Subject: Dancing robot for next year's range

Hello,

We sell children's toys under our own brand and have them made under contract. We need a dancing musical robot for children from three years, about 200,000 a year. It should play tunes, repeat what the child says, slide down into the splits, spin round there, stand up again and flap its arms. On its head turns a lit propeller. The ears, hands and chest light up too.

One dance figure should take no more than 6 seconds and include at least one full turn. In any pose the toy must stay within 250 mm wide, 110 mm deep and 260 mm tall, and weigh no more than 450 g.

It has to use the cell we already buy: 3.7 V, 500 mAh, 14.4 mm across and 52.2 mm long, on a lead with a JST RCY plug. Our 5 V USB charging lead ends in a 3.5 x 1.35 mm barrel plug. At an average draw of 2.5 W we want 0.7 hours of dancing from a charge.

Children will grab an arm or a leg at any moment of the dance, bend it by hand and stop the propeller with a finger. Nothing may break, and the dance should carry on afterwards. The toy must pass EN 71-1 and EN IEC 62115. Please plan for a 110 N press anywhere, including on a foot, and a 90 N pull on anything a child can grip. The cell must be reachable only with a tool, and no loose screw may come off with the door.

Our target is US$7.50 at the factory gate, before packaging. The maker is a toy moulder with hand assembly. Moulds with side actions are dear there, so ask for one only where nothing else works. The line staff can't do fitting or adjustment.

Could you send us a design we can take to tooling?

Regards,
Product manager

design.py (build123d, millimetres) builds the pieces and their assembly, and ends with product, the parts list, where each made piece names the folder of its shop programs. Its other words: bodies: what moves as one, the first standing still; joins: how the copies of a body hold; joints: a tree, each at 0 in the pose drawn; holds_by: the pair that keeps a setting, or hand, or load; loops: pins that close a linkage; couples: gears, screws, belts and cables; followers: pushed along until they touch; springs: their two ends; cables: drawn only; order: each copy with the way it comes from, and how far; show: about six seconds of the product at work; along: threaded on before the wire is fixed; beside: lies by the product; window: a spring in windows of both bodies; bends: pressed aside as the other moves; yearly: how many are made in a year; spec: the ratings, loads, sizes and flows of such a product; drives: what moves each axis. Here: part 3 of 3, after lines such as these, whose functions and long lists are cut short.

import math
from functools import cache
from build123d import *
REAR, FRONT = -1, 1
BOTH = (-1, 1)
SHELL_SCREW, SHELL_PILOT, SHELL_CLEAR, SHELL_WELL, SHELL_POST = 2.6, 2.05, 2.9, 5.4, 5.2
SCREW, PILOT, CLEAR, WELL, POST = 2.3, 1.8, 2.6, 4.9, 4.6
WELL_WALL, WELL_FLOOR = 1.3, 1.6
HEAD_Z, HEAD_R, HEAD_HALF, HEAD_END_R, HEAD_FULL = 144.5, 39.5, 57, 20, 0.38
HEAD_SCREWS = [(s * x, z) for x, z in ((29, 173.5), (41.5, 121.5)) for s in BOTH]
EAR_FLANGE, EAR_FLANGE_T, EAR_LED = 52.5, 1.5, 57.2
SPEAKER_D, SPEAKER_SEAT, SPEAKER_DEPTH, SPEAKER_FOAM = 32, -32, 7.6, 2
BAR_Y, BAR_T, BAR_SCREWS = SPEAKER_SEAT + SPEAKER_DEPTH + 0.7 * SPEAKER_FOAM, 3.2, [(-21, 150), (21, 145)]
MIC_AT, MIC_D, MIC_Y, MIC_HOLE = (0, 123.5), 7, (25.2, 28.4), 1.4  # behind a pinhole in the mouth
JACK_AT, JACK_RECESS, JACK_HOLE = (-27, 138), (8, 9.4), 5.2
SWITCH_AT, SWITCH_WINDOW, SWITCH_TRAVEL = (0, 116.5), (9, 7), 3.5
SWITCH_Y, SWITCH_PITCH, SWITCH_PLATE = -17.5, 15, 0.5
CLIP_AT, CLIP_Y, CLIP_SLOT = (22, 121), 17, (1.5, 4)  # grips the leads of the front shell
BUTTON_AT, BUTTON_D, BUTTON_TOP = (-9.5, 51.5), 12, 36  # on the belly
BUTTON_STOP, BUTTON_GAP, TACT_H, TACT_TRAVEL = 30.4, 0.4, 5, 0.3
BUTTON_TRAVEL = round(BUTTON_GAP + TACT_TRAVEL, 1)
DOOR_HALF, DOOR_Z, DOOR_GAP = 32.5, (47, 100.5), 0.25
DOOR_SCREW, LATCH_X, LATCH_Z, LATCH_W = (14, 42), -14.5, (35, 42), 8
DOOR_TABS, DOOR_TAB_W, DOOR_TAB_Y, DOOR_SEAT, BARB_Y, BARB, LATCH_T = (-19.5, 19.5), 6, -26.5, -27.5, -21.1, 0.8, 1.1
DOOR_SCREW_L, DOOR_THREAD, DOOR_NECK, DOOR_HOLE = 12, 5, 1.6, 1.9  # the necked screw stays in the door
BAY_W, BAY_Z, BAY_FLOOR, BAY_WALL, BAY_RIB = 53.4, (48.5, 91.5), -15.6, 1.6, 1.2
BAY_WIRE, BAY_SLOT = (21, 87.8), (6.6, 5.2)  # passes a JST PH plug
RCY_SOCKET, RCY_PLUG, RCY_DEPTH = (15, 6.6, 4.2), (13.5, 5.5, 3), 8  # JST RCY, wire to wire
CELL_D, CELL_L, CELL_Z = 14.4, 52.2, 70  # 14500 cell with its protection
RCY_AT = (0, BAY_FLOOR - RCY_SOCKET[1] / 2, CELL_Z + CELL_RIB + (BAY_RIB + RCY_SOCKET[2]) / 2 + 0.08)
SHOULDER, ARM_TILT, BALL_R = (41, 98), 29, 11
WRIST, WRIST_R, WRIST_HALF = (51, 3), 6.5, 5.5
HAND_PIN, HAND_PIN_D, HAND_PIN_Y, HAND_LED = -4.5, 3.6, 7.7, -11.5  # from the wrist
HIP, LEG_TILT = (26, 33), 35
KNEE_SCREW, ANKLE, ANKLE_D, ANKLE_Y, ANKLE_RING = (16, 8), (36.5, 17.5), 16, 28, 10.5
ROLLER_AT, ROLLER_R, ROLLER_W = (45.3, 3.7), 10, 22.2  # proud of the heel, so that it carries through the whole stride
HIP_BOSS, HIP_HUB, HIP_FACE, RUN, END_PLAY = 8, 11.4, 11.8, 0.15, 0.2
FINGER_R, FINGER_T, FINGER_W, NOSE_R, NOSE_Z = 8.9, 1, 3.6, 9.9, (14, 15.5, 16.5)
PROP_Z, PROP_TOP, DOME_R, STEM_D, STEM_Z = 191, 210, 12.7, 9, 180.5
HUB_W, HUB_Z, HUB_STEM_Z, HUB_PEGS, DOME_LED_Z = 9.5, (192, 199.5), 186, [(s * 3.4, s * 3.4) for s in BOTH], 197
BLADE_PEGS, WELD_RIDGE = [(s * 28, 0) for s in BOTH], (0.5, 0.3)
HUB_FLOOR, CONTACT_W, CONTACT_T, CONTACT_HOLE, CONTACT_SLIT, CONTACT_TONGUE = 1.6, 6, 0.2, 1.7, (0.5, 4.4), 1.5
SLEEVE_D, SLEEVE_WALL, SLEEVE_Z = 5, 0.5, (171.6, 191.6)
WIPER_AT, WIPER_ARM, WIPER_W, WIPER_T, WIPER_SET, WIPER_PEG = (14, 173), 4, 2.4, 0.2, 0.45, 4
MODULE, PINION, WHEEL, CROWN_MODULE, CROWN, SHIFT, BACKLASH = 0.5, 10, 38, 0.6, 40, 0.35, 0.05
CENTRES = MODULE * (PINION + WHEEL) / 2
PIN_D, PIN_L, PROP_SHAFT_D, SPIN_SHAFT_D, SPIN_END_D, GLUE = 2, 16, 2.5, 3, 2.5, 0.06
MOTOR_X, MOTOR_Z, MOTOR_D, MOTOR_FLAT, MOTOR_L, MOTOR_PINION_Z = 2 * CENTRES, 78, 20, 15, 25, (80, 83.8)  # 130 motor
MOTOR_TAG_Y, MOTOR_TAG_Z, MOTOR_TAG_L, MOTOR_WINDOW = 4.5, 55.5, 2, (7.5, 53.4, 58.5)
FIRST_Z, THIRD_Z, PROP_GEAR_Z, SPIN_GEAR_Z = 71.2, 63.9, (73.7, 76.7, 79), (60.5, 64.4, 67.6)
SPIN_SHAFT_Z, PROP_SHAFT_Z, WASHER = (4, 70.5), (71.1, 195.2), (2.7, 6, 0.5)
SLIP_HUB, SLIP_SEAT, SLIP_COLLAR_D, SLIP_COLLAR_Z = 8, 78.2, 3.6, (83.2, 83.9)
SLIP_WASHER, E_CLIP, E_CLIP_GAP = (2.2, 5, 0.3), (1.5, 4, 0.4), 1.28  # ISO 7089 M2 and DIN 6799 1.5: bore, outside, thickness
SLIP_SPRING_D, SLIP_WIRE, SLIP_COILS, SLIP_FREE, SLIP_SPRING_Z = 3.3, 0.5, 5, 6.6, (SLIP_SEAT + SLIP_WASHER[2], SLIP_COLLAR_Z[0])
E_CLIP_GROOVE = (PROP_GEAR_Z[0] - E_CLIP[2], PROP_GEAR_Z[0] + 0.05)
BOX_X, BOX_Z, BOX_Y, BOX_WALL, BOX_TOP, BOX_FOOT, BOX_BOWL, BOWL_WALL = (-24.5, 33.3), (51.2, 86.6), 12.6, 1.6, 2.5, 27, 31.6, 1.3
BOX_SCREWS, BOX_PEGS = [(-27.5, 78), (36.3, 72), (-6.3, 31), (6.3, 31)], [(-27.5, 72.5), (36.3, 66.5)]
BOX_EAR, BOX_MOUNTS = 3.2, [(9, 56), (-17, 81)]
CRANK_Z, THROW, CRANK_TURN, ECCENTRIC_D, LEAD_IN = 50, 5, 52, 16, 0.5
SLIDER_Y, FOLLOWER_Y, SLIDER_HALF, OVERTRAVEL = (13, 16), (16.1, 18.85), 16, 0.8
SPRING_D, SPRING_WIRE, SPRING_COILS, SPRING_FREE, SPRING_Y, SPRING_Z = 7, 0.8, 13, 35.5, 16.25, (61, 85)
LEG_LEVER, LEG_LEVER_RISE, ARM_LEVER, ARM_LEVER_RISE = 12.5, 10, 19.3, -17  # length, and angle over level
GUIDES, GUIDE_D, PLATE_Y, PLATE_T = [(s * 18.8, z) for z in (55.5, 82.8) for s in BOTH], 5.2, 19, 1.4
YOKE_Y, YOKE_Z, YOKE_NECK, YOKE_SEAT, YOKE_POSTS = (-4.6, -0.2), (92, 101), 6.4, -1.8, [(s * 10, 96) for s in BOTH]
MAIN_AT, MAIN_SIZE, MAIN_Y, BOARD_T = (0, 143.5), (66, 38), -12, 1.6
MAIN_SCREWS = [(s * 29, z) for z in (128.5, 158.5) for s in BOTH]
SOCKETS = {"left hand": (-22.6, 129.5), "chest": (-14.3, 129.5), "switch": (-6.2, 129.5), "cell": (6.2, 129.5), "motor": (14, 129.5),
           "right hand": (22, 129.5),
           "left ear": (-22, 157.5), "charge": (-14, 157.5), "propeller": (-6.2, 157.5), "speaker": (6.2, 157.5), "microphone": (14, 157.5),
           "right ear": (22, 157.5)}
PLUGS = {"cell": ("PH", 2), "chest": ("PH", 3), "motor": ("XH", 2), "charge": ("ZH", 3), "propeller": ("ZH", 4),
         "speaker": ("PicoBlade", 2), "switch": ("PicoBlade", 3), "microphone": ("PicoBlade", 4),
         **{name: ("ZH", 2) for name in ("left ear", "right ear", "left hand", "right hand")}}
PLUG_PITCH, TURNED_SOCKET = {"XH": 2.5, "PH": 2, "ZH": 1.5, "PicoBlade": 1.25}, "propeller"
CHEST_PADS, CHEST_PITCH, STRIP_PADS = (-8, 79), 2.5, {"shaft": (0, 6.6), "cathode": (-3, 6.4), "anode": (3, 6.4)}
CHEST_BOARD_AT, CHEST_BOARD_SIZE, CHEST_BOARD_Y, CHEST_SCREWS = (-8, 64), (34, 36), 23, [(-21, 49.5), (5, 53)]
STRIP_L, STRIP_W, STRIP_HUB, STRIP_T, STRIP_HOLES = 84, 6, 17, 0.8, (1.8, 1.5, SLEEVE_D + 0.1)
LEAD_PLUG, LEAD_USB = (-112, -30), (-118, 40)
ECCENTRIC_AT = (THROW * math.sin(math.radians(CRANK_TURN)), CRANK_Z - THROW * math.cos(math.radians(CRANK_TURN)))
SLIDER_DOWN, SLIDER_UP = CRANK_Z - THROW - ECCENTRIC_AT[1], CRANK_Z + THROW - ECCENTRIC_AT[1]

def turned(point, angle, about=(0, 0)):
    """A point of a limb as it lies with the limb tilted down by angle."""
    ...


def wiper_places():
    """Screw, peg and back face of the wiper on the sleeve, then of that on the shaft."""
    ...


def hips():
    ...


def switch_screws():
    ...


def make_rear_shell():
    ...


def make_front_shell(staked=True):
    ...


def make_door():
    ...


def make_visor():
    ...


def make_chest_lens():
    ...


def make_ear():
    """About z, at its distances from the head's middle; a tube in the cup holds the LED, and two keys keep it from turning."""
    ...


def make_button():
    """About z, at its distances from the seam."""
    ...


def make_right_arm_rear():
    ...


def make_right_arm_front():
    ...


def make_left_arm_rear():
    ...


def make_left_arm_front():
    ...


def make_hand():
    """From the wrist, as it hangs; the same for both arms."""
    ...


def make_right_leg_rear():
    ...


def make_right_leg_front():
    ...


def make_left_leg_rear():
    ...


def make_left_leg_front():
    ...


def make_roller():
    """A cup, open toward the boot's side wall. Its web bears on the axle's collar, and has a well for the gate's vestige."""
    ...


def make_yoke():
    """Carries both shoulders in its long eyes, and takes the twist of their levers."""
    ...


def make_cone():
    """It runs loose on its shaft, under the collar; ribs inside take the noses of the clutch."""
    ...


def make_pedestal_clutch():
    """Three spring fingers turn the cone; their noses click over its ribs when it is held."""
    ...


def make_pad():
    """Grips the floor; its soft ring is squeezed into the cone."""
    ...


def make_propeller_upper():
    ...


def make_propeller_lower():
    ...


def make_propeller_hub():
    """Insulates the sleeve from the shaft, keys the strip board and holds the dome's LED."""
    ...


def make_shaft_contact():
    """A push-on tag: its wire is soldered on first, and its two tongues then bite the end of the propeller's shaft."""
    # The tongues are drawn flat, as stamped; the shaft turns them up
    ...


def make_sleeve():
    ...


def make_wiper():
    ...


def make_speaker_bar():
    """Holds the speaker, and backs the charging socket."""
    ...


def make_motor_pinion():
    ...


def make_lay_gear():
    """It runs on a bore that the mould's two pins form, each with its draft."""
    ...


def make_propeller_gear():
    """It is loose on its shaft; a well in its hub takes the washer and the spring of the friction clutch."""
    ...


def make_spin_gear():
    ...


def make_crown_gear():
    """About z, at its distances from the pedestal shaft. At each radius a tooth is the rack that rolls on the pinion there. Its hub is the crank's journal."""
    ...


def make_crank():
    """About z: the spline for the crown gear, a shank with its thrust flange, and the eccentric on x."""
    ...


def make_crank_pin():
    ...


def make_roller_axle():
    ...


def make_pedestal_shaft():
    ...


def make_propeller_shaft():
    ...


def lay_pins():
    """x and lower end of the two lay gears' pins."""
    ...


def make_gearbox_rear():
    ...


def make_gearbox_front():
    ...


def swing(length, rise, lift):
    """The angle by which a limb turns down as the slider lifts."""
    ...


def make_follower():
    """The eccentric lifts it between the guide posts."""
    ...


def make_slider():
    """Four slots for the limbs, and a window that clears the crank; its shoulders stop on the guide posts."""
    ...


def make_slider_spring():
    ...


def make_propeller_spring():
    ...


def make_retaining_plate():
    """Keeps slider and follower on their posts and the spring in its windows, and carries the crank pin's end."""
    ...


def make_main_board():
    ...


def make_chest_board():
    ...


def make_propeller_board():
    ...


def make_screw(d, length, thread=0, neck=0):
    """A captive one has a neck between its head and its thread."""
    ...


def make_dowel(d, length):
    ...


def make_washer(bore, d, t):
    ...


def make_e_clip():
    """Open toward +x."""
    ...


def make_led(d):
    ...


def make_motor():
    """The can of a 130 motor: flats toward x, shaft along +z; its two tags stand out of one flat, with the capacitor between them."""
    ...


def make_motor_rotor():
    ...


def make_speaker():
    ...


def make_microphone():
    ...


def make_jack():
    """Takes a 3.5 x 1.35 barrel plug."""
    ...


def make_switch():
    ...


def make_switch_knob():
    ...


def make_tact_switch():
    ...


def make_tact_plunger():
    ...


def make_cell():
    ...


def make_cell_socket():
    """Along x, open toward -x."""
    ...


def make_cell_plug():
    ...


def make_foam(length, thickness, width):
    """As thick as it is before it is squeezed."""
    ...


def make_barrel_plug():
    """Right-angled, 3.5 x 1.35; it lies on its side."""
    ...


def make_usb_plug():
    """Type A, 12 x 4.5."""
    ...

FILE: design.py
def facing(at, y, way, x_dir=(1, 0, 0)):
    """Puts a piece's z along +y or -y, at a place given in x and z."""
    return Plane((at[0], y, at[1]), x_dir=x_dir, z_dir=(0, way, 0)).location


def limb(pivot, tilt, s):
    return Pos(s * pivot[0], 0, pivot[1]) * Rot(0, s * tilt, 0)


def on_limb(point, pivot, tilt, s):
    x, z = turned(point, tilt, pivot)
    return s * x, z


def spot(at, y=0):
    return [at[0], y, at[1]]


RIGHT, LEFT = 1, -1
SIDES = {"right": RIGHT, "left": LEFT}
ARM_WAY = {s: (s * math.cos(math.radians(ARM_TILT)), 0, -math.sin(math.radians(ARM_TILT))) for s in BOTH}
ROLLERS = [(on_limb(ROLLER_AT, HIP, LEG_TILT, s), way) for s in (RIGHT, LEFT) for way in BOTH]

if __name__ == "__main__":
    shell_screw, long_screw, short_screw = make_screw(SHELL_SCREW, 8), make_screw(SCREW, 8), make_screw(SCREW, 6)
    ear, hand, roller, lay_gear, wiper, led = make_ear(), make_hand(), make_roller(), make_lay_gear(), make_wiper(), make_led(5)
    lay_pin, axle = make_dowel(PIN_D, PIN_L), make_roller_axle()
    crank_place = facing((0, CRANK_Z), 0, FRONT, (ECCENTRIC_AT[0], 0, ECCENTRIC_AT[1] - CRANK_Z))
    ear_places = [Plane((0, 0, HEAD_Z), x_dir=(0, 0, 1), z_dir=(s, 0, 0)).location for s in (RIGHT, LEFT)]
    tact_place = facing(BUTTON_AT, CHEST_BOARD_Y + BOARD_T, FRONT)
    assembly = Compound(children=[
        Location() * make_rear_shell(),  # Rear shell-1
        Location() * make_front_shell(),  # Front shell-1
        Location() * make_door(),  # Battery door-1
        Location() * make_visor(),  # Visor-1
        Location() * make_chest_lens(),  # Chest lens-1
        *[place * ear for place in ear_places],  # Ear lens
        facing(BUTTON_AT, 0, FRONT) * make_button(),  # Play button-1
        limb(SHOULDER, ARM_TILT, RIGHT) * make_right_arm_rear(),  # Right arm rear-1
        limb(SHOULDER, ARM_TILT, RIGHT) * make_right_arm_front(),  # Right arm front-1
        limb(SHOULDER, ARM_TILT, LEFT) * make_left_arm_rear(),  # Left arm rear-1
        limb(SHOULDER, ARM_TILT, LEFT) * make_left_arm_front(),  # Left arm front-1
        *[Pos(*spot(on_limb(WRIST, SHOULDER, ARM_TILT, s))) * Rot(0, 0, 90 - 90 * s) * hand for s in (RIGHT, LEFT)],  # Hand
        Location() * make_yoke(),  # Shoulder yoke-1
        limb(HIP, LEG_TILT, RIGHT) * make_right_leg_rear(),  # Right leg rear-1
        limb(HIP, LEG_TILT, RIGHT) * make_right_leg_front(),  # Right leg front-1
        limb(HIP, LEG_TILT, LEFT) * make_left_leg_rear(),  # Left leg rear-1
        limb(HIP, LEG_TILT, LEFT) * make_left_leg_front(),  # Left leg front-1
        *[facing(at, 0, way) * roller for at, way in ROLLERS],  # Roller
        *[facing(at, 0, FRONT) * axle for at, _ in ROLLERS[::2]],  # Roller axle
        Location() * make_cone(),  # Pedestal cone-1
        Location() * make_pad(),  # Pedestal pad-1
        Location() * make_pedestal_clutch(),  # Pedestal clutch-1
        Location() * make_pedestal_shaft(),  # Pedestal shaft-1
        Pos(0, 0, SPIN_GEAR_Z[0]) * make_spin_gear(),  # Spin gear-1
        Pos(0, 0, SPIN_GEAR_Z[2]) * make_washer(*WASHER),  # Thrust washer-1
        Location() * make_gearbox_rear(),  # Gearbox rear-1
        Location() * make_gearbox_front(),  # Gearbox front-1
        Pos(MOTOR_X, 0, MOTOR_Z) * make_motor(),  # Motor-1
        Pos(MOTOR_X, 0, MOTOR_Z) * make_motor_rotor(),  # Motor rotor-1
        Pos(MOTOR_X, 0, MOTOR_PINION_Z[0]) * make_motor_pinion(),  # Motor pinion-1
        *[Pos(x, 0, z) * lay_gear for x, z in ((CENTRES, FIRST_Z), (-CENTRES, THIRD_Z))],  # Lay gear
        *[Pos(x, 0, z) * lay_pin for x, z in lay_pins()],  # Lay pin
        Pos(0, 0, PROP_GEAR_Z[0]) * make_propeller_gear(),  # Propeller gear-1
        Location() * make_propeller_shaft(),  # Propeller shaft-1
        Pos(0, 0, SLIP_SPRING_Z[0]) * make_propeller_spring(),  # Propeller spring-1
        Pos(0, 0, SLIP_SEAT) * make_washer(*SLIP_WASHER),  # Propeller washer-1
        Pos(0, 0, E_CLIP_GROOVE[0]) * make_e_clip(),  # Propeller clip-1
        crank_place * make_crown_gear(),  # Crown gear-1
        crank_place * make_crank(),  # Crank-1
        crank_place * make_crank_pin(),  # Crank pin-1
        Location() * make_follower(),  # Crank follower-1
        Pos(0, SPRING_Y, SPRING_Z[0]) * make_slider_spring(),  # Slider spring-1
        Location() * make_slider(),  # Slider-1
        Location() * make_retaining_plate(),  # Retaining plate-1
        Pos(0, 0, PROP_Z + WELD_RIDGE[1]) * make_propeller_upper(),  # Propeller upper-1
        Pos(0, 0, PROP_Z) * make_propeller_lower(),  # Propeller lower-1
        Location() * make_propeller_hub(),  # Propeller hub-1
        Pos(0, 0, HUB_Z[0] + HUB_FLOOR) * make_shaft_contact(),  # Shaft contact-1
        Pos(0, 0, SLEEVE_Z[0]) * make_sleeve(),  # Contact sleeve-1
        Pos(0, 0, PROP_Z - STRIP_T) * make_propeller_board(),  # Propeller board-1
        facing((0, DOME_LED_Z), 2.3 - HUB_W / 2, REAR) * make_led(3),  # Dome LED-1
        *[facing(at, y + WIPER_T, REAR, (s, 0, 0)) * wiper for (at, _, y), s in zip(wiper_places(), (1, -1))],  # Wiper
        facing(MAIN_AT, MAIN_Y, FRONT, (-1, 0, 0)) * make_main_board(),  # Main board-1
        facing(CHEST_BOARD_AT, CHEST_BOARD_Y, FRONT, (-1, 0, 0)) * make_chest_board(),  # Chest board-1
        tact_place * make_tact_switch(),  # Play switch-1
        tact_place * make_tact_plunger(),  # Play switch plunger-1
        facing((0, HEAD_Z), SPEAKER_SEAT, FRONT) * make_speaker(),  # Speaker-1
        facing(MIC_AT, MIC_Y[0], FRONT) * make_microphone(),  # Microphone-1
        Location() * make_speaker_bar(),  # Speaker bar-1
        Pos(*spot(JACK_AT)) * make_jack(),  # Charging socket-1
        Pos(*spot(SWITCH_AT)) * make_switch(),  # Slide switch-1
        Pos(SWITCH_AT[0] - SWITCH_TRAVEL / 2, 0, SWITCH_AT[1]) * make_switch_knob(),  # Slide switch knob-1
        Pos(-CELL_L / 2, BAY_FLOOR - CELL_D / 2, CELL_Z) * Rot(0, 90, 0) * make_cell(),  # Cell-1
        Pos(*RCY_AT) * make_cell_socket(),  # Cell socket-1

        Pos(*RCY_AT) * make_cell_plug(),  # Cell plug-1
        Pos(0, -30.6, CELL_Z) * make_foam(30, 4, 10),  # Foam pad-1
        Pos(0, BAR_Y - SPEAKER_FOAM / 2, HEAD_Z + 1) * make_foam(10, SPEAKER_FOAM, 6),  # Speaker foam-1
        *[place * Pos(0, 0, EAR_LED) * led for place in ear_places],  # Ear LED
        *[Plane(spot(on_limb((WRIST[0] + HAND_LED, WRIST[1]), SHOULDER, ARM_TILT, s)), x_dir=(0, 1, 0), z_dir=ARM_WAY[s]).location * led for s in (RIGHT, LEFT)],  # Hand LED
        *[facing(at, -WELL_FLOOR, REAR) * shell_screw for at in HEAD_SCREWS + hips()],  # Shell screw
        facing(DOOR_SCREW, DOOR_SEAT - WELL_FLOOR, REAR) * make_screw(SCREW, DOOR_SCREW_L, DOOR_THREAD, DOOR_NECK),  # Door screw-1
        *[facing((s * SHOULDER[0], SHOULDER[1]), YOKE_Y[0] - END_PLAY - WELL_FLOOR, REAR) * long_screw for s in (RIGHT, LEFT)],  # Arm screw
        *[facing(on_limb(at, HIP, LEG_TILT, s), -WELL_FLOOR - 0.6, REAR) * long_screw for s in (RIGHT, LEFT) for at in (KNEE_SCREW, ANKLE)],  # Leg screw
        *[facing(at, -BOX_EAR, REAR) * long_screw for at in BOX_SCREWS],  # Gearbox screw
        *[facing(at, BAY_FLOOR, REAR) * long_screw for at in BOX_MOUNTS],  # Mounting screw
        *[facing(at, YOKE_SEAT, FRONT) * long_screw for at in YOKE_POSTS],  # Yoke screw
        *[facing(at, PLATE_Y + PLATE_T, FRONT) * short_screw for at in GUIDES],  # Plate screw
        *[facing(at, BAR_Y + BAR_T, FRONT) * long_screw for at in BAR_SCREWS],  # Bar screw
        *[facing(at, SWITCH_Y + SWITCH_PLATE, FRONT) * short_screw for at in switch_screws()],  # Switch screw
        *[facing(at, y + WIPER_T, FRONT) * short_screw for at, _, y in wiper_places()],  # Wiper screw
        *[facing(at, MAIN_Y + BOARD_T, FRONT) * long_screw for at in MAIN_SCREWS],  # Main board screw
        *[facing(at, CHEST_BOARD_Y, REAR) * short_screw for at in CHEST_SCREWS],  # Chest board screw
        Pos(*LEAD_PLUG, 0) * make_barrel_plug(),  # Charging plug-1
        Pos(*LEAD_USB, 0) * make_usb_plug(),  # USB plug-1
    ])

BLUE, GREY, WHITE = "#162f9f plastic", "#2b2b2e plastic", "#f0eee6 plastic"
POM = "acetal (POM)"
MOTOR, SLIDE_SWITCH, PLAY_SWITCH = "130 brushed DC motor 3.7 V 1.5 W, 9600 rpm, with knurled shaft and suppression capacitor", "panel slide switch 0.5 A, ears 15 apart", "tact switch 6 x 6 x 5, 1.6 N"


def made(name, material, finish, **more):
    return {name: {"folder": name.lower().replace(" ", "_"), "material": material, "finish": finish, **more}}


def copies(name, *numbers):
    return [f"{name}-{k}" for k in numbers or (1,)]


def put(names, way=None, travel=40, **more):
    return {"put": [names] if isinstance(names, str) else names, **({"from": list(way), "travel": travel} if way else {}), **more}


def group(name, *steps):
    return {"group": name, "steps": list(steps)}


def wire(points, d=0.8, colour="red"):
    """A wire through points given as x, y, z, and the body if it is not the toy's own."""
    places = [Vector(*p[:3]) for p in points]
    runs = [(b - a).normalized() for a, b in zip(places, places[1:])]
    ways = [a + b for a, b in zip(runs[:1] + runs, runs + runs[-1:])]
    return {"d": d, "finish": f"{colour} plastic",
            "through": [[p[3] if len(p) > 3 else "body", [round(v, 2) for v in place], [round(v, 3) for v in way.normalized()]]
                        for p, place, way in zip(points, places, ways)]}


def plug_exit(socket, pin):
    """Where a wire rises from its pin of a socket on the main board."""
    (x, z), (series, ways) = SOCKETS[socket], PLUGS[socket]
    step = PLUG_PITCH[series] * (-1 if socket == TURNED_SOCKET else 1)
    return [(x + (pin - (ways + 1) / 2) * step, y, z) for y in (MAIN_Y + BOARD_T, MAIN_Y + BOARD_T + 7)]


def lead(socket, points, end, d=0.8, colours=("red", "black"), across=(1, 0, 0), fan=1):
    """Wires side by side from a socket of the main board; over the last points they fan out by end, the step from terminal to terminal."""
    wires = []
    for k, colour in enumerate(colours):
        share = k - (len(colours) - 1) / 2
        shifted = lambda p, step: (*(v + share * s for v, s in zip(p, step)), *p[3:])
        start = plug_exit(socket, k + 1)
        wires.append(wire(start + [shifted(p, [a * (d + 0.1) for a in across]) for p in points[:-fan]] + [shifted(p, end) for p in points[-fan:]],
                          d, colour))
    return wires


def hand_lead(name, s):
    arm = lambda u, y, v: (*spot(on_limb((u, v), SHOULDER, ARM_TILT, s), y), f"{name} arm")
    loop = [(s * 21, 1, 123), (s * 20, -5.5, 112), (s * 19, -7.5, 102), (s * 23, -6.6, 95), (s * 29.5, -5.8, 94.2)]
    return lead(f"{name} hand", loop + [arm(-3.2, -5.8, -5.1), arm(1.5, -5.1, -6.1), arm(5.5, -2.5, -4), arm(10, -0.8, 0), arm(19, 0, WRIST[1]),
                                        arm(WRIST[0] + HAND_LED - 4, 0, WRIST[1])], (0, 2.5, 0), across=(0, 1, 0))


def service_loop(s):
    """Slack in a cheek, so that a lead is plugged in with the front shell laid beside the rear one; then down through its clip."""
    x, z = CLIP_AT
    y = CLIP_Y + CLIP_SLOT[1] / 2
    return [(s * 25, 7, 160), (s * 38, 9, 161), (s * 46, 8, 150), (s * 46, 7, 138), (s * 38, 6, 131), (s * 30, 8, 138), (s * 33, 12, 150),
            (s * 41, 14, 150), (s * 42, 15, 138), (s * 32, 17, 132), (s * (x + 1), y, z + 7), (s * x, y, z + 1.5), (s * x, y, z - 1.5)]


def dance(crank, seconds, roll=0):
    rollers = {f"roller {k}": math.copysign(roll, -at[0]) for k, (at, _) in enumerate(ROLLERS, 1)}
    return {"move": {"crank": crank, "slider": 0, "clutch": (2 * CRANK_TURN - crank) * CROWN / PINION, **rollers}, "seconds": seconds, "steady": True}


def arm_steps(name, k):
    return [put(f"{name} arm front-1", AHEAD), put([f"Hand-{k}", f"Hand LED-{k}"], BEHIND), put(f"{name} arm rear-1", BEHIND),
            put(f"Arm screw-{k}", BEHIND)]


def leg_steps(name, k):
    return group(f"{name} leg", put(f"{name} leg front-1"), put(f"Roller-{2 * k}", BEHIND), put(f"Roller axle-{k}", BEHIND),
                 put(f"Roller-{2 * k - 1}", BEHIND), put(f"{name} leg rear-1", BEHIND), put(copies("Leg screw", 2 * k - 1, 2 * k), BEHIND))


AHEAD, BEHIND, ABOVE, BELOW = (0, 1, 0), (0, -1, 0), (0, 0, 1), (0, 0, -1)
STAGE = WHEEL / PINION
SLIDER_RANGE = [round(SLIDER_DOWN - 0.02, 2), round(SLIDER_UP + 0.02, 2)]
LEG_RANGE = [round(swing(LEG_LEVER, LEG_LEVER_RISE, lift), 2) for lift in SLIDER_RANGE]
ARM_RANGE = [round(swing(ARM_LEVER, ARM_LEVER_RISE, lift), 2) for lift in SLIDER_RANGE]
ROLL = round(math.degrees((turned(ROLLER_AT, LEG_TILT)[0] - turned(ROLLER_AT, LEG_TILT + LEG_RANGE[1])[0]) / ROLLER_R) + LEG_RANGE[1])
SCREWS = {"Arm screw": (8, 2), "Leg screw": (8, 4), "Gearbox screw": (8, 4), "Mounting screw": (8, 2), "Yoke screw": (8, 2),
          "Plate screw": (6, 4), "Bar screw": (8, 2), "Switch screw": (6, 2), "Wiper screw": (6, 2), "Main board screw": (8, 4),
          "Chest board screw": (6, 2)}
screws = lambda name: copies(name, *range(1, SCREWS[name][1] + 1))
hinge = lambda name, on, at, axis, **more: {"name": name, "type": "hinge", "on": on, "moves": name, "at": at, "axis": list(axis), **more}

product = {
    "name": "Dancing toy robot with lit propeller",
    "yearly": 200000,
    "pieces": {
        **{k: v for name in ("Rear shell", "Battery door", "Right arm rear", "Right arm front", "Left arm rear", "Left arm front", "Right leg rear",
                             "Right leg front", "Left leg rear", "Left leg front", "Pedestal cone")
           for k, v in made(name, "ABS", BLUE).items()},
        **made("Front shell", "ABS", BLUE, set=True),
        **{k: v for name in ("Visor", "Chest lens", "Ear lens", "Hand", "Propeller upper", "Propeller lower")
           for k, v in made(name, "PC", "clear").items()},
        **{k: v for name in ("Gearbox rear", "Gearbox front", "Shoulder yoke") for k, v in made(name, "ABS", GREY).items()},
        **{k: v for name in ("Retaining plate", "Speaker bar") for k, v in made(name, "ABS", WHITE).items()},
        **{k: v for name in ("Motor pinion", "Propeller gear", "Spin gear", "Crank follower") for k, v in made(name, POM, WHITE).items()},
        **{k: v for name in ("Lay gear", "Crown gear", "Crank") for k, v in made(name, "PA6", WHITE).items()},
        **{k: v for name in ("Propeller shaft", "Crank pin") for k, v in made(name, "cold-heading steel C10C", "nickel steel").items()},
        **{k: v for name, colour in (("Main board", "green"), ("Chest board", "green"), ("Propeller board", "white"))
           for k, v in made(name, "FR4", f"{colour} plastic").items()},
        **made("Slider", POM, "black plastic"), **made("Roller", POM, "#d8323c plastic"), **made("Play button", "ABS", "#18c858 plastic"),
        **made("Pedestal pad", "TPE", "#b4bcd2 plastic"), **made("Propeller hub", "ABS", "#1560d8 plastic"),
        **made("Contact sleeve", "brass C260", "brass"), **made("Wiper", "phosphor bronze", "bronze", flexible=True),
        **made("Shaft contact", "phosphor bronze", "bronze", flexible=True), **made("Pedestal clutch", POM, WHITE, flexible=True),
        **made("Slider spring", "spring steel", "steel"), **made("Propeller spring", "spring steel", "steel"),
        **{k: v for name in ("Pedestal shaft", "Roller axle") for k, v in made(name, "bolt steel 23MnB4", "nickel steel").items()},
        "Motor": {"bought": MOTOR, "finish": "zinc steel", "grams": 12},
        "Motor rotor": {"bought": MOTOR, "finish": "steel", "grams": 6},
        "Cell": {"bought": "lithium-ion cell 14500, 3.7 V 0.5 Ah, with protection circuit and thermistor, on a plug lead",
                 "finish": "#3a7fd0 plastic", "grams": 19},
        "Foam pad": {"bought": "self-adhesive foam tape 10 x 4, 30 long", "material": "foam", "finish": "black rubber", "grams": 0.1},
        "Speaker foam": {"bought": "self-adhesive foam tape 6 x 2, 10 long", "material": "foam", "finish": "black rubber", "grams": 0.02},
        "Cell socket": {"bought": "JST RCY wire-to-wire socket, 3 A, crimped on its lead", "finish": "#d8323c plastic", "grams": 0.4},
        "Cell plug": {"bought": "JST RCY wire-to-wire plug, 3 A, on the cell's lead", "finish": "#d8323c plastic", "grams": 0.3},
        "Speaker": {"bought": "speaker 32 mm, 8 ohm 0.25 W", "finish": "black plastic", "grams": 8},
        "Microphone": {"bought": "electret microphone 6 x 2.7 in a rubber sleeve", "finish": "black rubber", "grams": 0.3},
        "Charging socket": {"bought": "DC socket 3.5 x 1.35, 5 V 1 A", "finish": "black plastic", "grams": 1.2},
        "Slide switch": {"bought": SLIDE_SWITCH, "finish": "steel", "grams": 1},
        "Slide switch knob": {"bought": SLIDE_SWITCH, "finish": "#e23a48 plastic", "grams": 0.3},
        "Play switch": {"bought": PLAY_SWITCH, "finish": "black plastic", "grams": 0.2},
        "Play switch plunger": {"bought": PLAY_SWITCH, "finish": "black plastic", "grams": 0.05},
        "Ear LED": {"bought": "LED 5", "finish": "clear"}, "Hand LED": {"bought": "LED 5", "finish": "clear"},
        "Dome LED": {"bought": "LED 3", "finish": "#2a78f0 plastic"},
        "Lay pin": {"bought": f"ISO2338 {PIN_D}x{PIN_L}"},
        "Thrust washer": {"bought": "ISO7089 M2.5"},
        "Propeller washer": {"bought": "ISO7089 M2"}, "Propeller clip": {"bought": f"DIN6799 {E_CLIP[0]}"},
        "Shell screw": {"bought": f"TAPPING {SHELL_SCREW}x8"},
        "Door screw": {"bought": f"captive tapping screw {SCREW} x {DOOR_SCREW_L}, necked to {DOOR_NECK}", "material": "steel", "finish": "zinc steel",
                       "grams": 0.4, "threads": [{"male": True, "d": SCREW, "pitch": -0.8, "from": [0, 0, DOOR_THREAD - DOOR_SCREW_L],
                                                  "to": [0, 0, -DOOR_SCREW_L]}]},
        **{name: {"bought": f"TAPPING {SCREW}x{length}"} for name, (length, _) in SCREWS.items()},
        "Charging plug": {"bought": "right-angle barrel plug 3.5 x 1.35 of the USB charging lead", "finish": "black plastic", "grams": 2},
        "USB plug": {"bought": "USB type A plug of the charging lead", "finish": "black plastic", "grams": 4},
    },
    "bodies": {
        # The pedestal stands still only in the split: the toy lifts it by 21 mm as it stands up on its rollers. The lead just lies beside it
        "pedestal": ["Pedestal cone-1", "Pedestal pad-1", "Charging plug-1", "USB plug-1"],
        "spindle": ["Pedestal clutch-1", "Pedestal shaft-1", "Spin gear-1", "Thrust washer-1"],
        "body": [f"{name}-1" for name in ("Rear shell", "Front shell", "Battery door", "Visor", "Chest lens", "Shoulder yoke", "Gearbox rear",
                                          "Gearbox front", "Motor", "Retaining plate", "Main board", "Chest board", "Play switch", "Speaker",
                                          "Microphone", "Speaker bar", "Charging socket", "Slide switch", "Cell", "Cell socket", "Cell plug",
                                          "Foam pad", "Speaker foam", "Door screw")]
        + [copy for name in ("Ear lens", "Ear LED", "Lay pin", "Wiper") for copy in copies(name, 1, 2)] + copies("Shell screw", *range(1, 7))
        + [copy for name in SCREWS if name not in ("Arm screw", "Leg screw") for copy in screws(name)],
        "motor": ["Motor rotor-1", "Motor pinion-1"],
        "first gear": ["Lay gear-1"],
        "third gear": ["Lay gear-2"],
        "propeller": [f"{name}-1" for name in ("Propeller shaft", "Propeller clip", "Propeller hub", "Propeller upper", "Propeller lower",
                                               "Propeller board", "Contact sleeve", "Shaft contact", "Dome LED")],
        "propeller gear": ["Propeller gear-1", "Propeller washer-1"],
        "crank": ["Crank-1", "Crank pin-1", "Crown gear-1"],
        "follower": ["Crank follower-1"],
        "slider": ["Slider-1"],
        **{f"{name.lower()} arm": [f"{name} arm rear-1", f"{name} arm front-1", f"Hand-{k}", f"Hand LED-{k}", f"Arm screw-{k}"]
           for k, name in ((1, "Right"), (2, "Left"))},
        **{f"{name.lower()} leg": [f"{name} leg rear-1", f"{name} leg front-1", f"Roller axle-{k}", *copies("Leg screw", 2 * k - 1, 2 * k)]
           for k, name in ((1, "Right"), (2, "Left"))},
        **{f"roller {k}": [f"Roller-{k}"] for k in (1, 2, 3, 4)},
        "button": ["Play button-1"],
        "plunger": ["Play switch plunger-1"],
        "switch": ["Slide switch knob-1"],
    },
    "joins": [
        # The cell's plug is pushed in and pulled out by hand, and the foams stick by their own adhesive
        *([f"{a}-1", f"{b}-1", "press"] for a, b in (("Pedestal shaft", "Pedestal clutch"), ("Pedestal shaft", "Spin gear"),
            ("Pedestal pad", "Pedestal cone"), ("Motor rotor", "Motor pinion"),
            ("Propeller shaft", "Propeller hub"), ("Crank pin", "Crank"), ("Cell plug", "Cell socket"))),
        *([f"{a}-1", f"{b}-1", "glue"] for a, b in (("Propeller hub", "Contact sleeve"), ("Contact sleeve", "Propeller lower"),
            ("Dome LED", "Propeller hub"), ("Microphone", "Front shell"), ("Foam pad", "Battery door"), ("Speaker foam", "Speaker bar"))),
        *([f"{name} arm front-1", f"{name} arm rear-1", "glue"] for name in ("Right", "Left")),  # with solvent, along the seam and on the pegs
        *([f"Ear LED-{k}", f"Ear lens-{k}", "glue"] for k in (1, 2)),
        # By ultrasound. The upper half is drawn standing on the ridge, which the weld melts down until the rims meet
        ["Propeller upper-1", "Propeller lower-1", "weld"],
        ["Play switch-1", "Chest board-1", "solder"], ["Contact sleeve-1", "Propeller board-1", "solder"],
        ["Shaft contact-1", "Propeller shaft-1", "clamp"],
        ["Front shell-1", "Visor-1", "stake"], ["Front shell-1", "Chest lens-1", "stake"], ["Battery door-1", "Rear shell-1", "snap"],
    ],
    "joints": [
        {**hinge("clutch", "pedestal", [0, 0, NOSE_Z[-1]], ABOVE, holds_by=["Pedestal clutch-1", "Pedestal cone-1"]), "moves": "spindle"},
        {**hinge("spin", "spindle", [0, 0, BOX_FOOT + 4], ABOVE), "moves": "body"},
        hinge("crank", "body", [0, BOX_Y, CRANK_Z], AHEAD),
        hinge("third gear", "body", [-CENTRES, 0, THIRD_Z + 5], ABOVE),
        {**hinge("propeller", "body", [0, 0, BOX_Z[1] - 1], ABOVE), "moves": "propeller gear"},
        {**hinge("slip", "propeller gear", [0, 0, PROP_GEAR_Z[1]], ABOVE, holds_by=["Propeller gear-1", "Propeller clip-1"]), "moves": "propeller"},
        hinge("first gear", "body", [CENTRES, 0, FIRST_Z + 5], ABOVE),
        hinge("motor", "body", [MOTOR_X, 0, MOTOR_Z], ABOVE),
        {"name": "follower", "type": "slide", "on": "body", "moves": "follower", "at": [0, FOLLOWER_Y[0], 69], "axis": list(ABOVE),
         "range": SLIDER_RANGE},
        {"name": "slider", "type": "slide", "on": "follower", "moves": "slider", "at": [0, SLIDER_Y[1], 69], "axis": list(ABOVE), "range": SLIDER_RANGE},
        *({**hinge(f"{name} hip", "body", [s * HIP[0], 0, HIP[1]], (0, s, 0), range=LEG_RANGE), "moves": f"{name} leg"} for name, s in SIDES.items()),
        *({**hinge(f"{name} shoulder", "body", [s * SHOULDER[0], sum(YOKE_Y) / 2, SHOULDER[1]], (0, s, 0), range=ARM_RANGE), "moves": f"{name} arm"}
          for name, s in SIDES.items()),
        *(hinge(f"roller {k}", "right leg" if at[0] > 0 else "left leg", spot(at, way * ROLLER_W / 2), AHEAD)
          for k, (at, way) in enumerate(ROLLERS, 1)),
        {"name": "button", "type": "slide", "on": "body", "moves": "button", "at": spot(BUTTON_AT, BUTTON_STOP + 1), "axis": list(BEHIND),
         "range": [0, BUTTON_TRAVEL]},
        {"name": "plunger", "type": "slide", "on": "body", "moves": "plunger", "at": spot(BUTTON_AT, CHEST_BOARD_Y + BOARD_T + 3),
         "axis": list(BEHIND), "range": [0, TACT_TRAVEL]},
        {"name": "switch", "type": "slide", "on": "body", "moves": "switch", "at": spot(SWITCH_AT, SWITCH_Y + 1), "axis": [1, 0, 0],
         "range": [0, SWITCH_TRAVEL], "holds_by": ["Slide switch knob-1", "Slide switch-1"]},
    ],
    "followers": [{"joint": "plunger", "between": ["Play switch plunger-1", "Play button-1"], "toward": -1}],
    # Each leaf is drawn straight, as far into the sleeve or shaft as that bends it aside
    "bends": [["Wiper-1", "Contact sleeve-1"], ["Wiper-2", "Propeller shaft-1"], ["Pedestal clutch-1", "Pedestal cone-1"]],
    "springs": [{"copy": "Slider spring-1", "from": ["follower", [0, SPRING_Y, SPRING_Z[0]]], "to": ["slider", [0, SPRING_Y, SPRING_Z[1]]],
                 "window": True},
                {"copy": "Propeller spring-1", "from": ["propeller gear", [0, 0, SLIP_SPRING_Z[0]]], "to": ["propeller", [0, 0, SLIP_SPRING_Z[1]]]}],
    "couples": [
        {"follows": "spin", "drive": "crank", "ratio": CROWN / PINION, "between": ["Spin gear-1", "Crown gear-1"]},
        {"follows": "third gear", "drive": "spin", "ratio": STAGE, "between": ["Lay gear-2", "Spin gear-1"]},
        {"follows": "propeller", "drive": "third gear", "ratio": -STAGE, "between": ["Propeller gear-1", "Lay gear-2"]},
        {"follows": "first gear", "drive": "propeller", "ratio": -STAGE, "between": ["Lay gear-1", "Propeller gear-1"]},
        {"follows": "motor", "drive": "first gear", "ratio": -STAGE, "between": ["Motor pinion-1", "Lay gear-1"]},
    ],
    "loops": [
        {"between": ["follower", "crank"], "type": "slot", "along": [1, 0, 0], "at": spot(ECCENTRIC_AT, sum(FOLLOWER_Y) / 2), "axis": list(AHEAD)},
        *({"between": ["slider", f"{name} {kind}"], "type": "slot", "along": [1, 0, 0],
           "at": spot(on_limb((-length, 0), pivot, rise, s), sum(SLIDER_Y) / 2), "axis": list(AHEAD)}
          for kind, pivot, length, rise in (("leg", HIP, LEG_LEVER, LEG_LEVER_RISE), ("arm", SHOULDER, ARM_LEVER, ARM_LEVER_RISE))
          for name, s in SIDES.items()),
    ],
    # One motor: 0.7 mN m through 834 to 1, less the losses and what the propeller and the spin take. Standing up needs 0.08 N m, a held limb 0.19.
    # The motor turns every axis and not the crank alone
    "drives": [{"joint": "crank", "by": ["Motor-1", "Motor rotor-1"], "rated": 0.1, "peak": 0.23, "speed": 69, "brake": False}],
    # Rails. VBUS: 5 V, 0.25 A from the charging socket through diode D4 to the charger. VBAT: the protected cell's 3.7 V, to transistor Q3.
    # VCC: 3.7 V behind Q3, whose gate the slide switch pulls down; 0.7 A in the dance, 1.3 A with the motor stalled. The switch stops motor, lights and sound.
    # Motor: fuse F1 (holds 0.75 A, resets itself) and transistor Q1, socket "motor"; the voice chip reads shunt R18, and stops it after 0.5 s over 0.7 A.
    # Ears, hands, chest and propeller (through its two wipers): transistor Q2, a socket each.
    # Speaker: the voice chip's bridge and 6.8 ohm, socket "speaker". Play switch: the chip's key input, socket "chest". Microphone: the chip's input, socket "microphone".
    # Each lead has its keyed plug at the main board (JST XH 3 A, PH 2 A, ZH 1 A, Molex PicoBlade 1 A), which is not drawn
    "cables": [
        *lead("motor", [(14, 1, 123), (17, -5.5, 112), (22, -10, 101), (24.5, -10.5, 94.5), (29, -10, 91.5), (34.8, -9.3, 88), (37, -8.5, 79),
                        (38.5, -7, 64), (38, 0, MOTOR_TAG_Z + 2), (MOTOR_X + MOTOR_FLAT / 2 + MOTOR_TAG_L, 0, MOTOR_TAG_Z)],
              (0, 2 * MOTOR_TAG_Y, 0), 1, across=(0.6, 0, 0.8)),
        *lead("cell", [(7, 1, 123), (12, -5.5, 112), (17, -11, 102), (20.5, -9, 93), spot(BAY_WIRE, BAY_FLOOR + 2), (21, -19, 86),
                       (17, RCY_AT[1], RCY_AT[2] + 0.5), (RCY_SOCKET[0] / 2, *RCY_AT[1:])], (0, 2.5, 0), 1),
        *(wire([(RCY_DEPTH - RCY_SOCKET[0] / 2 - RCY_PLUG[0], RCY_AT[1] + 1.25 * s, RCY_AT[2]), (-17, -21 + s, 81.5), (-22, -22.4 + s, 80.5),
                (-23, BAY_FLOOR - CELL_D / 2 + s, CELL_Z + CELL_D / 2)], 1, colour) for s, colour in ((-1, "red"), (1, "black"))),
        # On the middle and the right tag, which the knob joins when it is slid to the right
        *lead("switch", [(-6.5, -1.5, 124), (-2.5, -5, 119), (1.5, SWITCH_Y + 8.5, SWITCH_AT[1])], (3, 0, 0), 1, ("red", "orange")),
        *lead("chest", [(-15, 4, 138), (-17, 6, 152), *service_loop(LEFT), (-17, 15, 115), (-12, 13, 108), (-10, 19, 101), (-9, 22.4, 93),
                        (-8, 21.8, 86), (-8, 21.4, 81), spot(CHEST_PADS, CHEST_BOARD_Y)], (CHEST_PITCH, 0, 0), colours=("red", "black", "yellow"),
              across=(0, 1, 0), fan=3),
        *(w for name, s in SIDES.items() for w in hand_lead(name, s)),
        *(w for name, s in SIDES.items() for w in lead(f"{name} ear", [(s * 28, 2, 155), (s * 42, 0, HEAD_Z + 1), (s * (EAR_LED - 4), 0, HEAD_Z)],
            (0, 0, 2.5), across=(0, 0, 1))),
        *lead("charge", [(-14, -1, 163.5), (-17, -9, 167), (-22, -16.5, 161), (-25, -16, 145), (JACK_AT[0], -16, 136),
                         (JACK_AT[0], BAR_Y + 3, JACK_AT[1] - 4.3)], (4, 0, 0)),
        *lead("microphone", [(17, 4, 158), *service_loop(RIGHT), (16, 17, 117.5), (7, 18, 120), (1, 21, MIC_AT[1]),
                             spot(MIC_AT, MIC_Y[0] + 0.2)], (2, 0, 0), colours=("white", "black"), across=(0, 1, 0)),
        *lead("speaker", [(7, -1, 163.5), (6.5, -9, 167), (3, -20, 162), (0, SPEAKER_SEAT + 3.7, HEAD_Z + 11.5)], (4, 0, 0),
              colours=("yellow", "yellow")),
        *(wire(plug_exit("propeller", k) + way + [(s * (WIPER_AT[0] + 2.2), y + WIPER_T, pin[1])], colour=colour)
          for k, (_, pin, y), s, colour, way in zip((1, 2), wiper_places(), (1, -1), ("red", "black"),
                                                    ([(-4, 5, 160), (4, 7.5, 163), (13, 5, 167)], [(-10, 4, 163), (-16, 5.5, 174)]))),
        wire([(0, CONTACT_W / 2 - 0.4, HUB_Z[0] + HUB_FLOOR + CONTACT_T, "propeller"), (0, 2.7, 199.5, "propeller"), (0, 5.5, 200.5, "propeller"),
              (0, 7, 196, "propeller"), (*STRIP_PADS["shaft"], PROP_Z, "propeller")], 0.5, "black"),
        *(wire([(s * 1.25, 1.5, DOME_LED_Z, "propeller"), (s * 1.8, 2.5, 200, "propeller"), (s * 2.6, 5.5, 200.5, "propeller"),
                (s * 3, 6.8, 196, "propeller"), (*STRIP_PADS[pad], PROP_Z, "propeller")], 0.5, colour)
          for s, pad, colour in ((1, "anode", "red"), (-1, "cathode", "black"))),
        wire([(LEAD_PLUG[0] - 13, LEAD_PLUG[1], 3.5, "pedestal"), (-140, -26, 1.3, "pedestal"), (-142, -6, 1.3, "pedestal"),
              (-122, 2, 1.3, "pedestal"), (LEAD_USB[0], 24, 1.6, "pedestal"), (*LEAD_USB, 3.5, "pedestal")], 2.4, "black"),
    ],
    "order": [
        group("motor", put(["Motor-1", "Motor rotor-1"]), put("Motor pinion-1", ABOVE, 10)),
        group("spin shaft", put("Pedestal shaft-1"), put("Pedestal cone-1", BELOW, 25), put("Pedestal clutch-1", BELOW, 20),
              put("Spin gear-1", ABOVE, 12), put("Pedestal pad-1", BELOW, 10), put("Thrust washer-1", ABOVE, 5)),
        *(group(name, put(f"Lay pin-{k}"), put(f"Lay gear-{k}", ABOVE, 15)) for k, name in ((1, "first gear"), (2, "third gear"))),
        group("crank", put("Gearbox front-1"), put("Crank-1", AHEAD, 20), put("Crown gear-1", BEHIND, 15), put("Crank pin-1", BEHIND, 25)),
        # Sleeve, contact and wires are soldered to the board before any of them meets plastic
        group("strip", put("Propeller board-1"), put("Contact sleeve-1", BELOW, 10)),
        group("propeller shaft", put("Propeller shaft-1"), put("Propeller spring-1", BELOW, 15), put("Propeller washer-1", BELOW, 15),
              put("Propeller gear-1", BELOW, 15), put("Propeller clip-1", (-1, 0, 0), 12)),
        group("propeller", put("Propeller lower-1"), put("@strip", ABOVE, 25), put("Propeller hub-1", ABOVE, 25), put("@propeller shaft", BELOW, 30),
              put("Shaft contact-1", ABOVE, 10), put("Dome LED-1", ABOVE, 10), put("Propeller upper-1", ABOVE, 20)),
        # The shafts are laid in the rear half one by one, each into mesh with the last
        group("train", put("@spin shaft"), put("@third gear", (-1, 0, 0), 20),
              *(put(f"@{name}", (1, 0, 0), 25) for name in ("propeller", "first gear", "motor"))),
        group("gearbox", put("Gearbox rear-1"), put("@train", AHEAD, 25), put("@crank", AHEAD, 25), put(screws("Gearbox screw"), BEHIND, 20)),
        group("arms", put("Shoulder yoke-1"), *arm_steps("Right", 1), *arm_steps("Left", 2)),
        leg_steps("Right", 1), leg_steps("Left", 2),
        *(group(f"ear {k}", put(f"Ear lens-{k}"), put(f"Ear LED-{k}", (-s, 0, 0), 15)) for k, s in ((1, RIGHT), (2, LEFT))),
        group("chest board", put("Chest board-1"), put(["Play switch-1", "Play switch plunger-1"], AHEAD, 10)),
        group("front", put("Front shell-1"), put(["Visor-1", "Chest lens-1"], BEHIND), put("Microphone-1", BEHIND), put("Play button-1", BEHIND),
              put("@chest board", BEHIND), put(screws("Chest board screw"), BEHIND)),
        group("door", put("Battery door-1"), put("Foam pad-1", AHEAD, 15)),
        group("bar", put("Speaker bar-1"), put("Speaker foam-1", BEHIND, 10)),
        group("connector", put("Cell socket-1"), put("Cell plug-1", (-1, 0, 0), 12)),
        put("Rear shell-1"),
        put(["Speaker-1", "Charging socket-1"], AHEAD), put(["Slide switch-1", "Slide switch knob-1"], AHEAD), put(screws("Switch screw"), AHEAD),
        put("@bar", AHEAD), put(screws("Bar screw"), AHEAD),
        put(copies("Wiper", 1, 2), AHEAD), put(screws("Wiper screw"), AHEAD),
        put("Main board-1", AHEAD), put(screws("Main board screw"), AHEAD),
        put("@arms", AHEAD), put(screws("Yoke screw"), AHEAD),
        put("@gearbox", AHEAD), put(screws("Mounting screw"), BEHIND),
        put("@Right leg", AHEAD), put("@Left leg", AHEAD), put("@ear 1", AHEAD), put("@ear 2", AHEAD),
        # Pushed up against their stops, all four limbs have their pins under the slider's slots; the arms' longer pins enter first.
        # The slider passes the crank freely, and the follower then has only the eccentric to find
        put("Slider-1", AHEAD), put("Crank follower-1", AHEAD), put("Slider spring-1", AHEAD), put("Retaining plate-1", AHEAD),
        put(screws("Plate screw"), AHEAD),
        put("@front", AHEAD, 50), put(copies("Shell screw", *range(1, 7)), BEHIND),
        put("Cell-1", BEHIND), put("@connector", BEHIND),
        put("@door", path=[[0, -1, -3], [0, -25, 0]], turn={"at": [0, -31.5, DOOR_Z[1]], "axis": [1, 0, 0], "angle": -12}),
        put("Door screw-1", BEHIND),
        put(["Charging plug-1", "USB plug-1"], ABOVE),
    ],
    "beside": ["Charging plug-1", "USB plug-1"],
    # In the split the toy spins on its pedestal. Then it stands up by 21 mm on its rollers, which roll inward, and stops spinning, while the cone turns in the air.
    "show": [{"move": {"switch": SWITCH_TRAVEL}, "seconds": 0.4}, {"move": {"button": BUTTON_TRAVEL}, "seconds": 0.2},
             {"move": {"button": 0}, "seconds": 0.2}, {"light": True, "seconds": 0.2},
             dance(2 * CRANK_TURN, 1.5), dance(180 + CRANK_TURN, 1.85, ROLL), dance(360, 1.85)],
    "spec": {"grams": 340, "size": [None, None, PROP_TOP], "volts": 3.7, "watts": 2.5, "run_hours": 0.7, "use": "toy"},
}
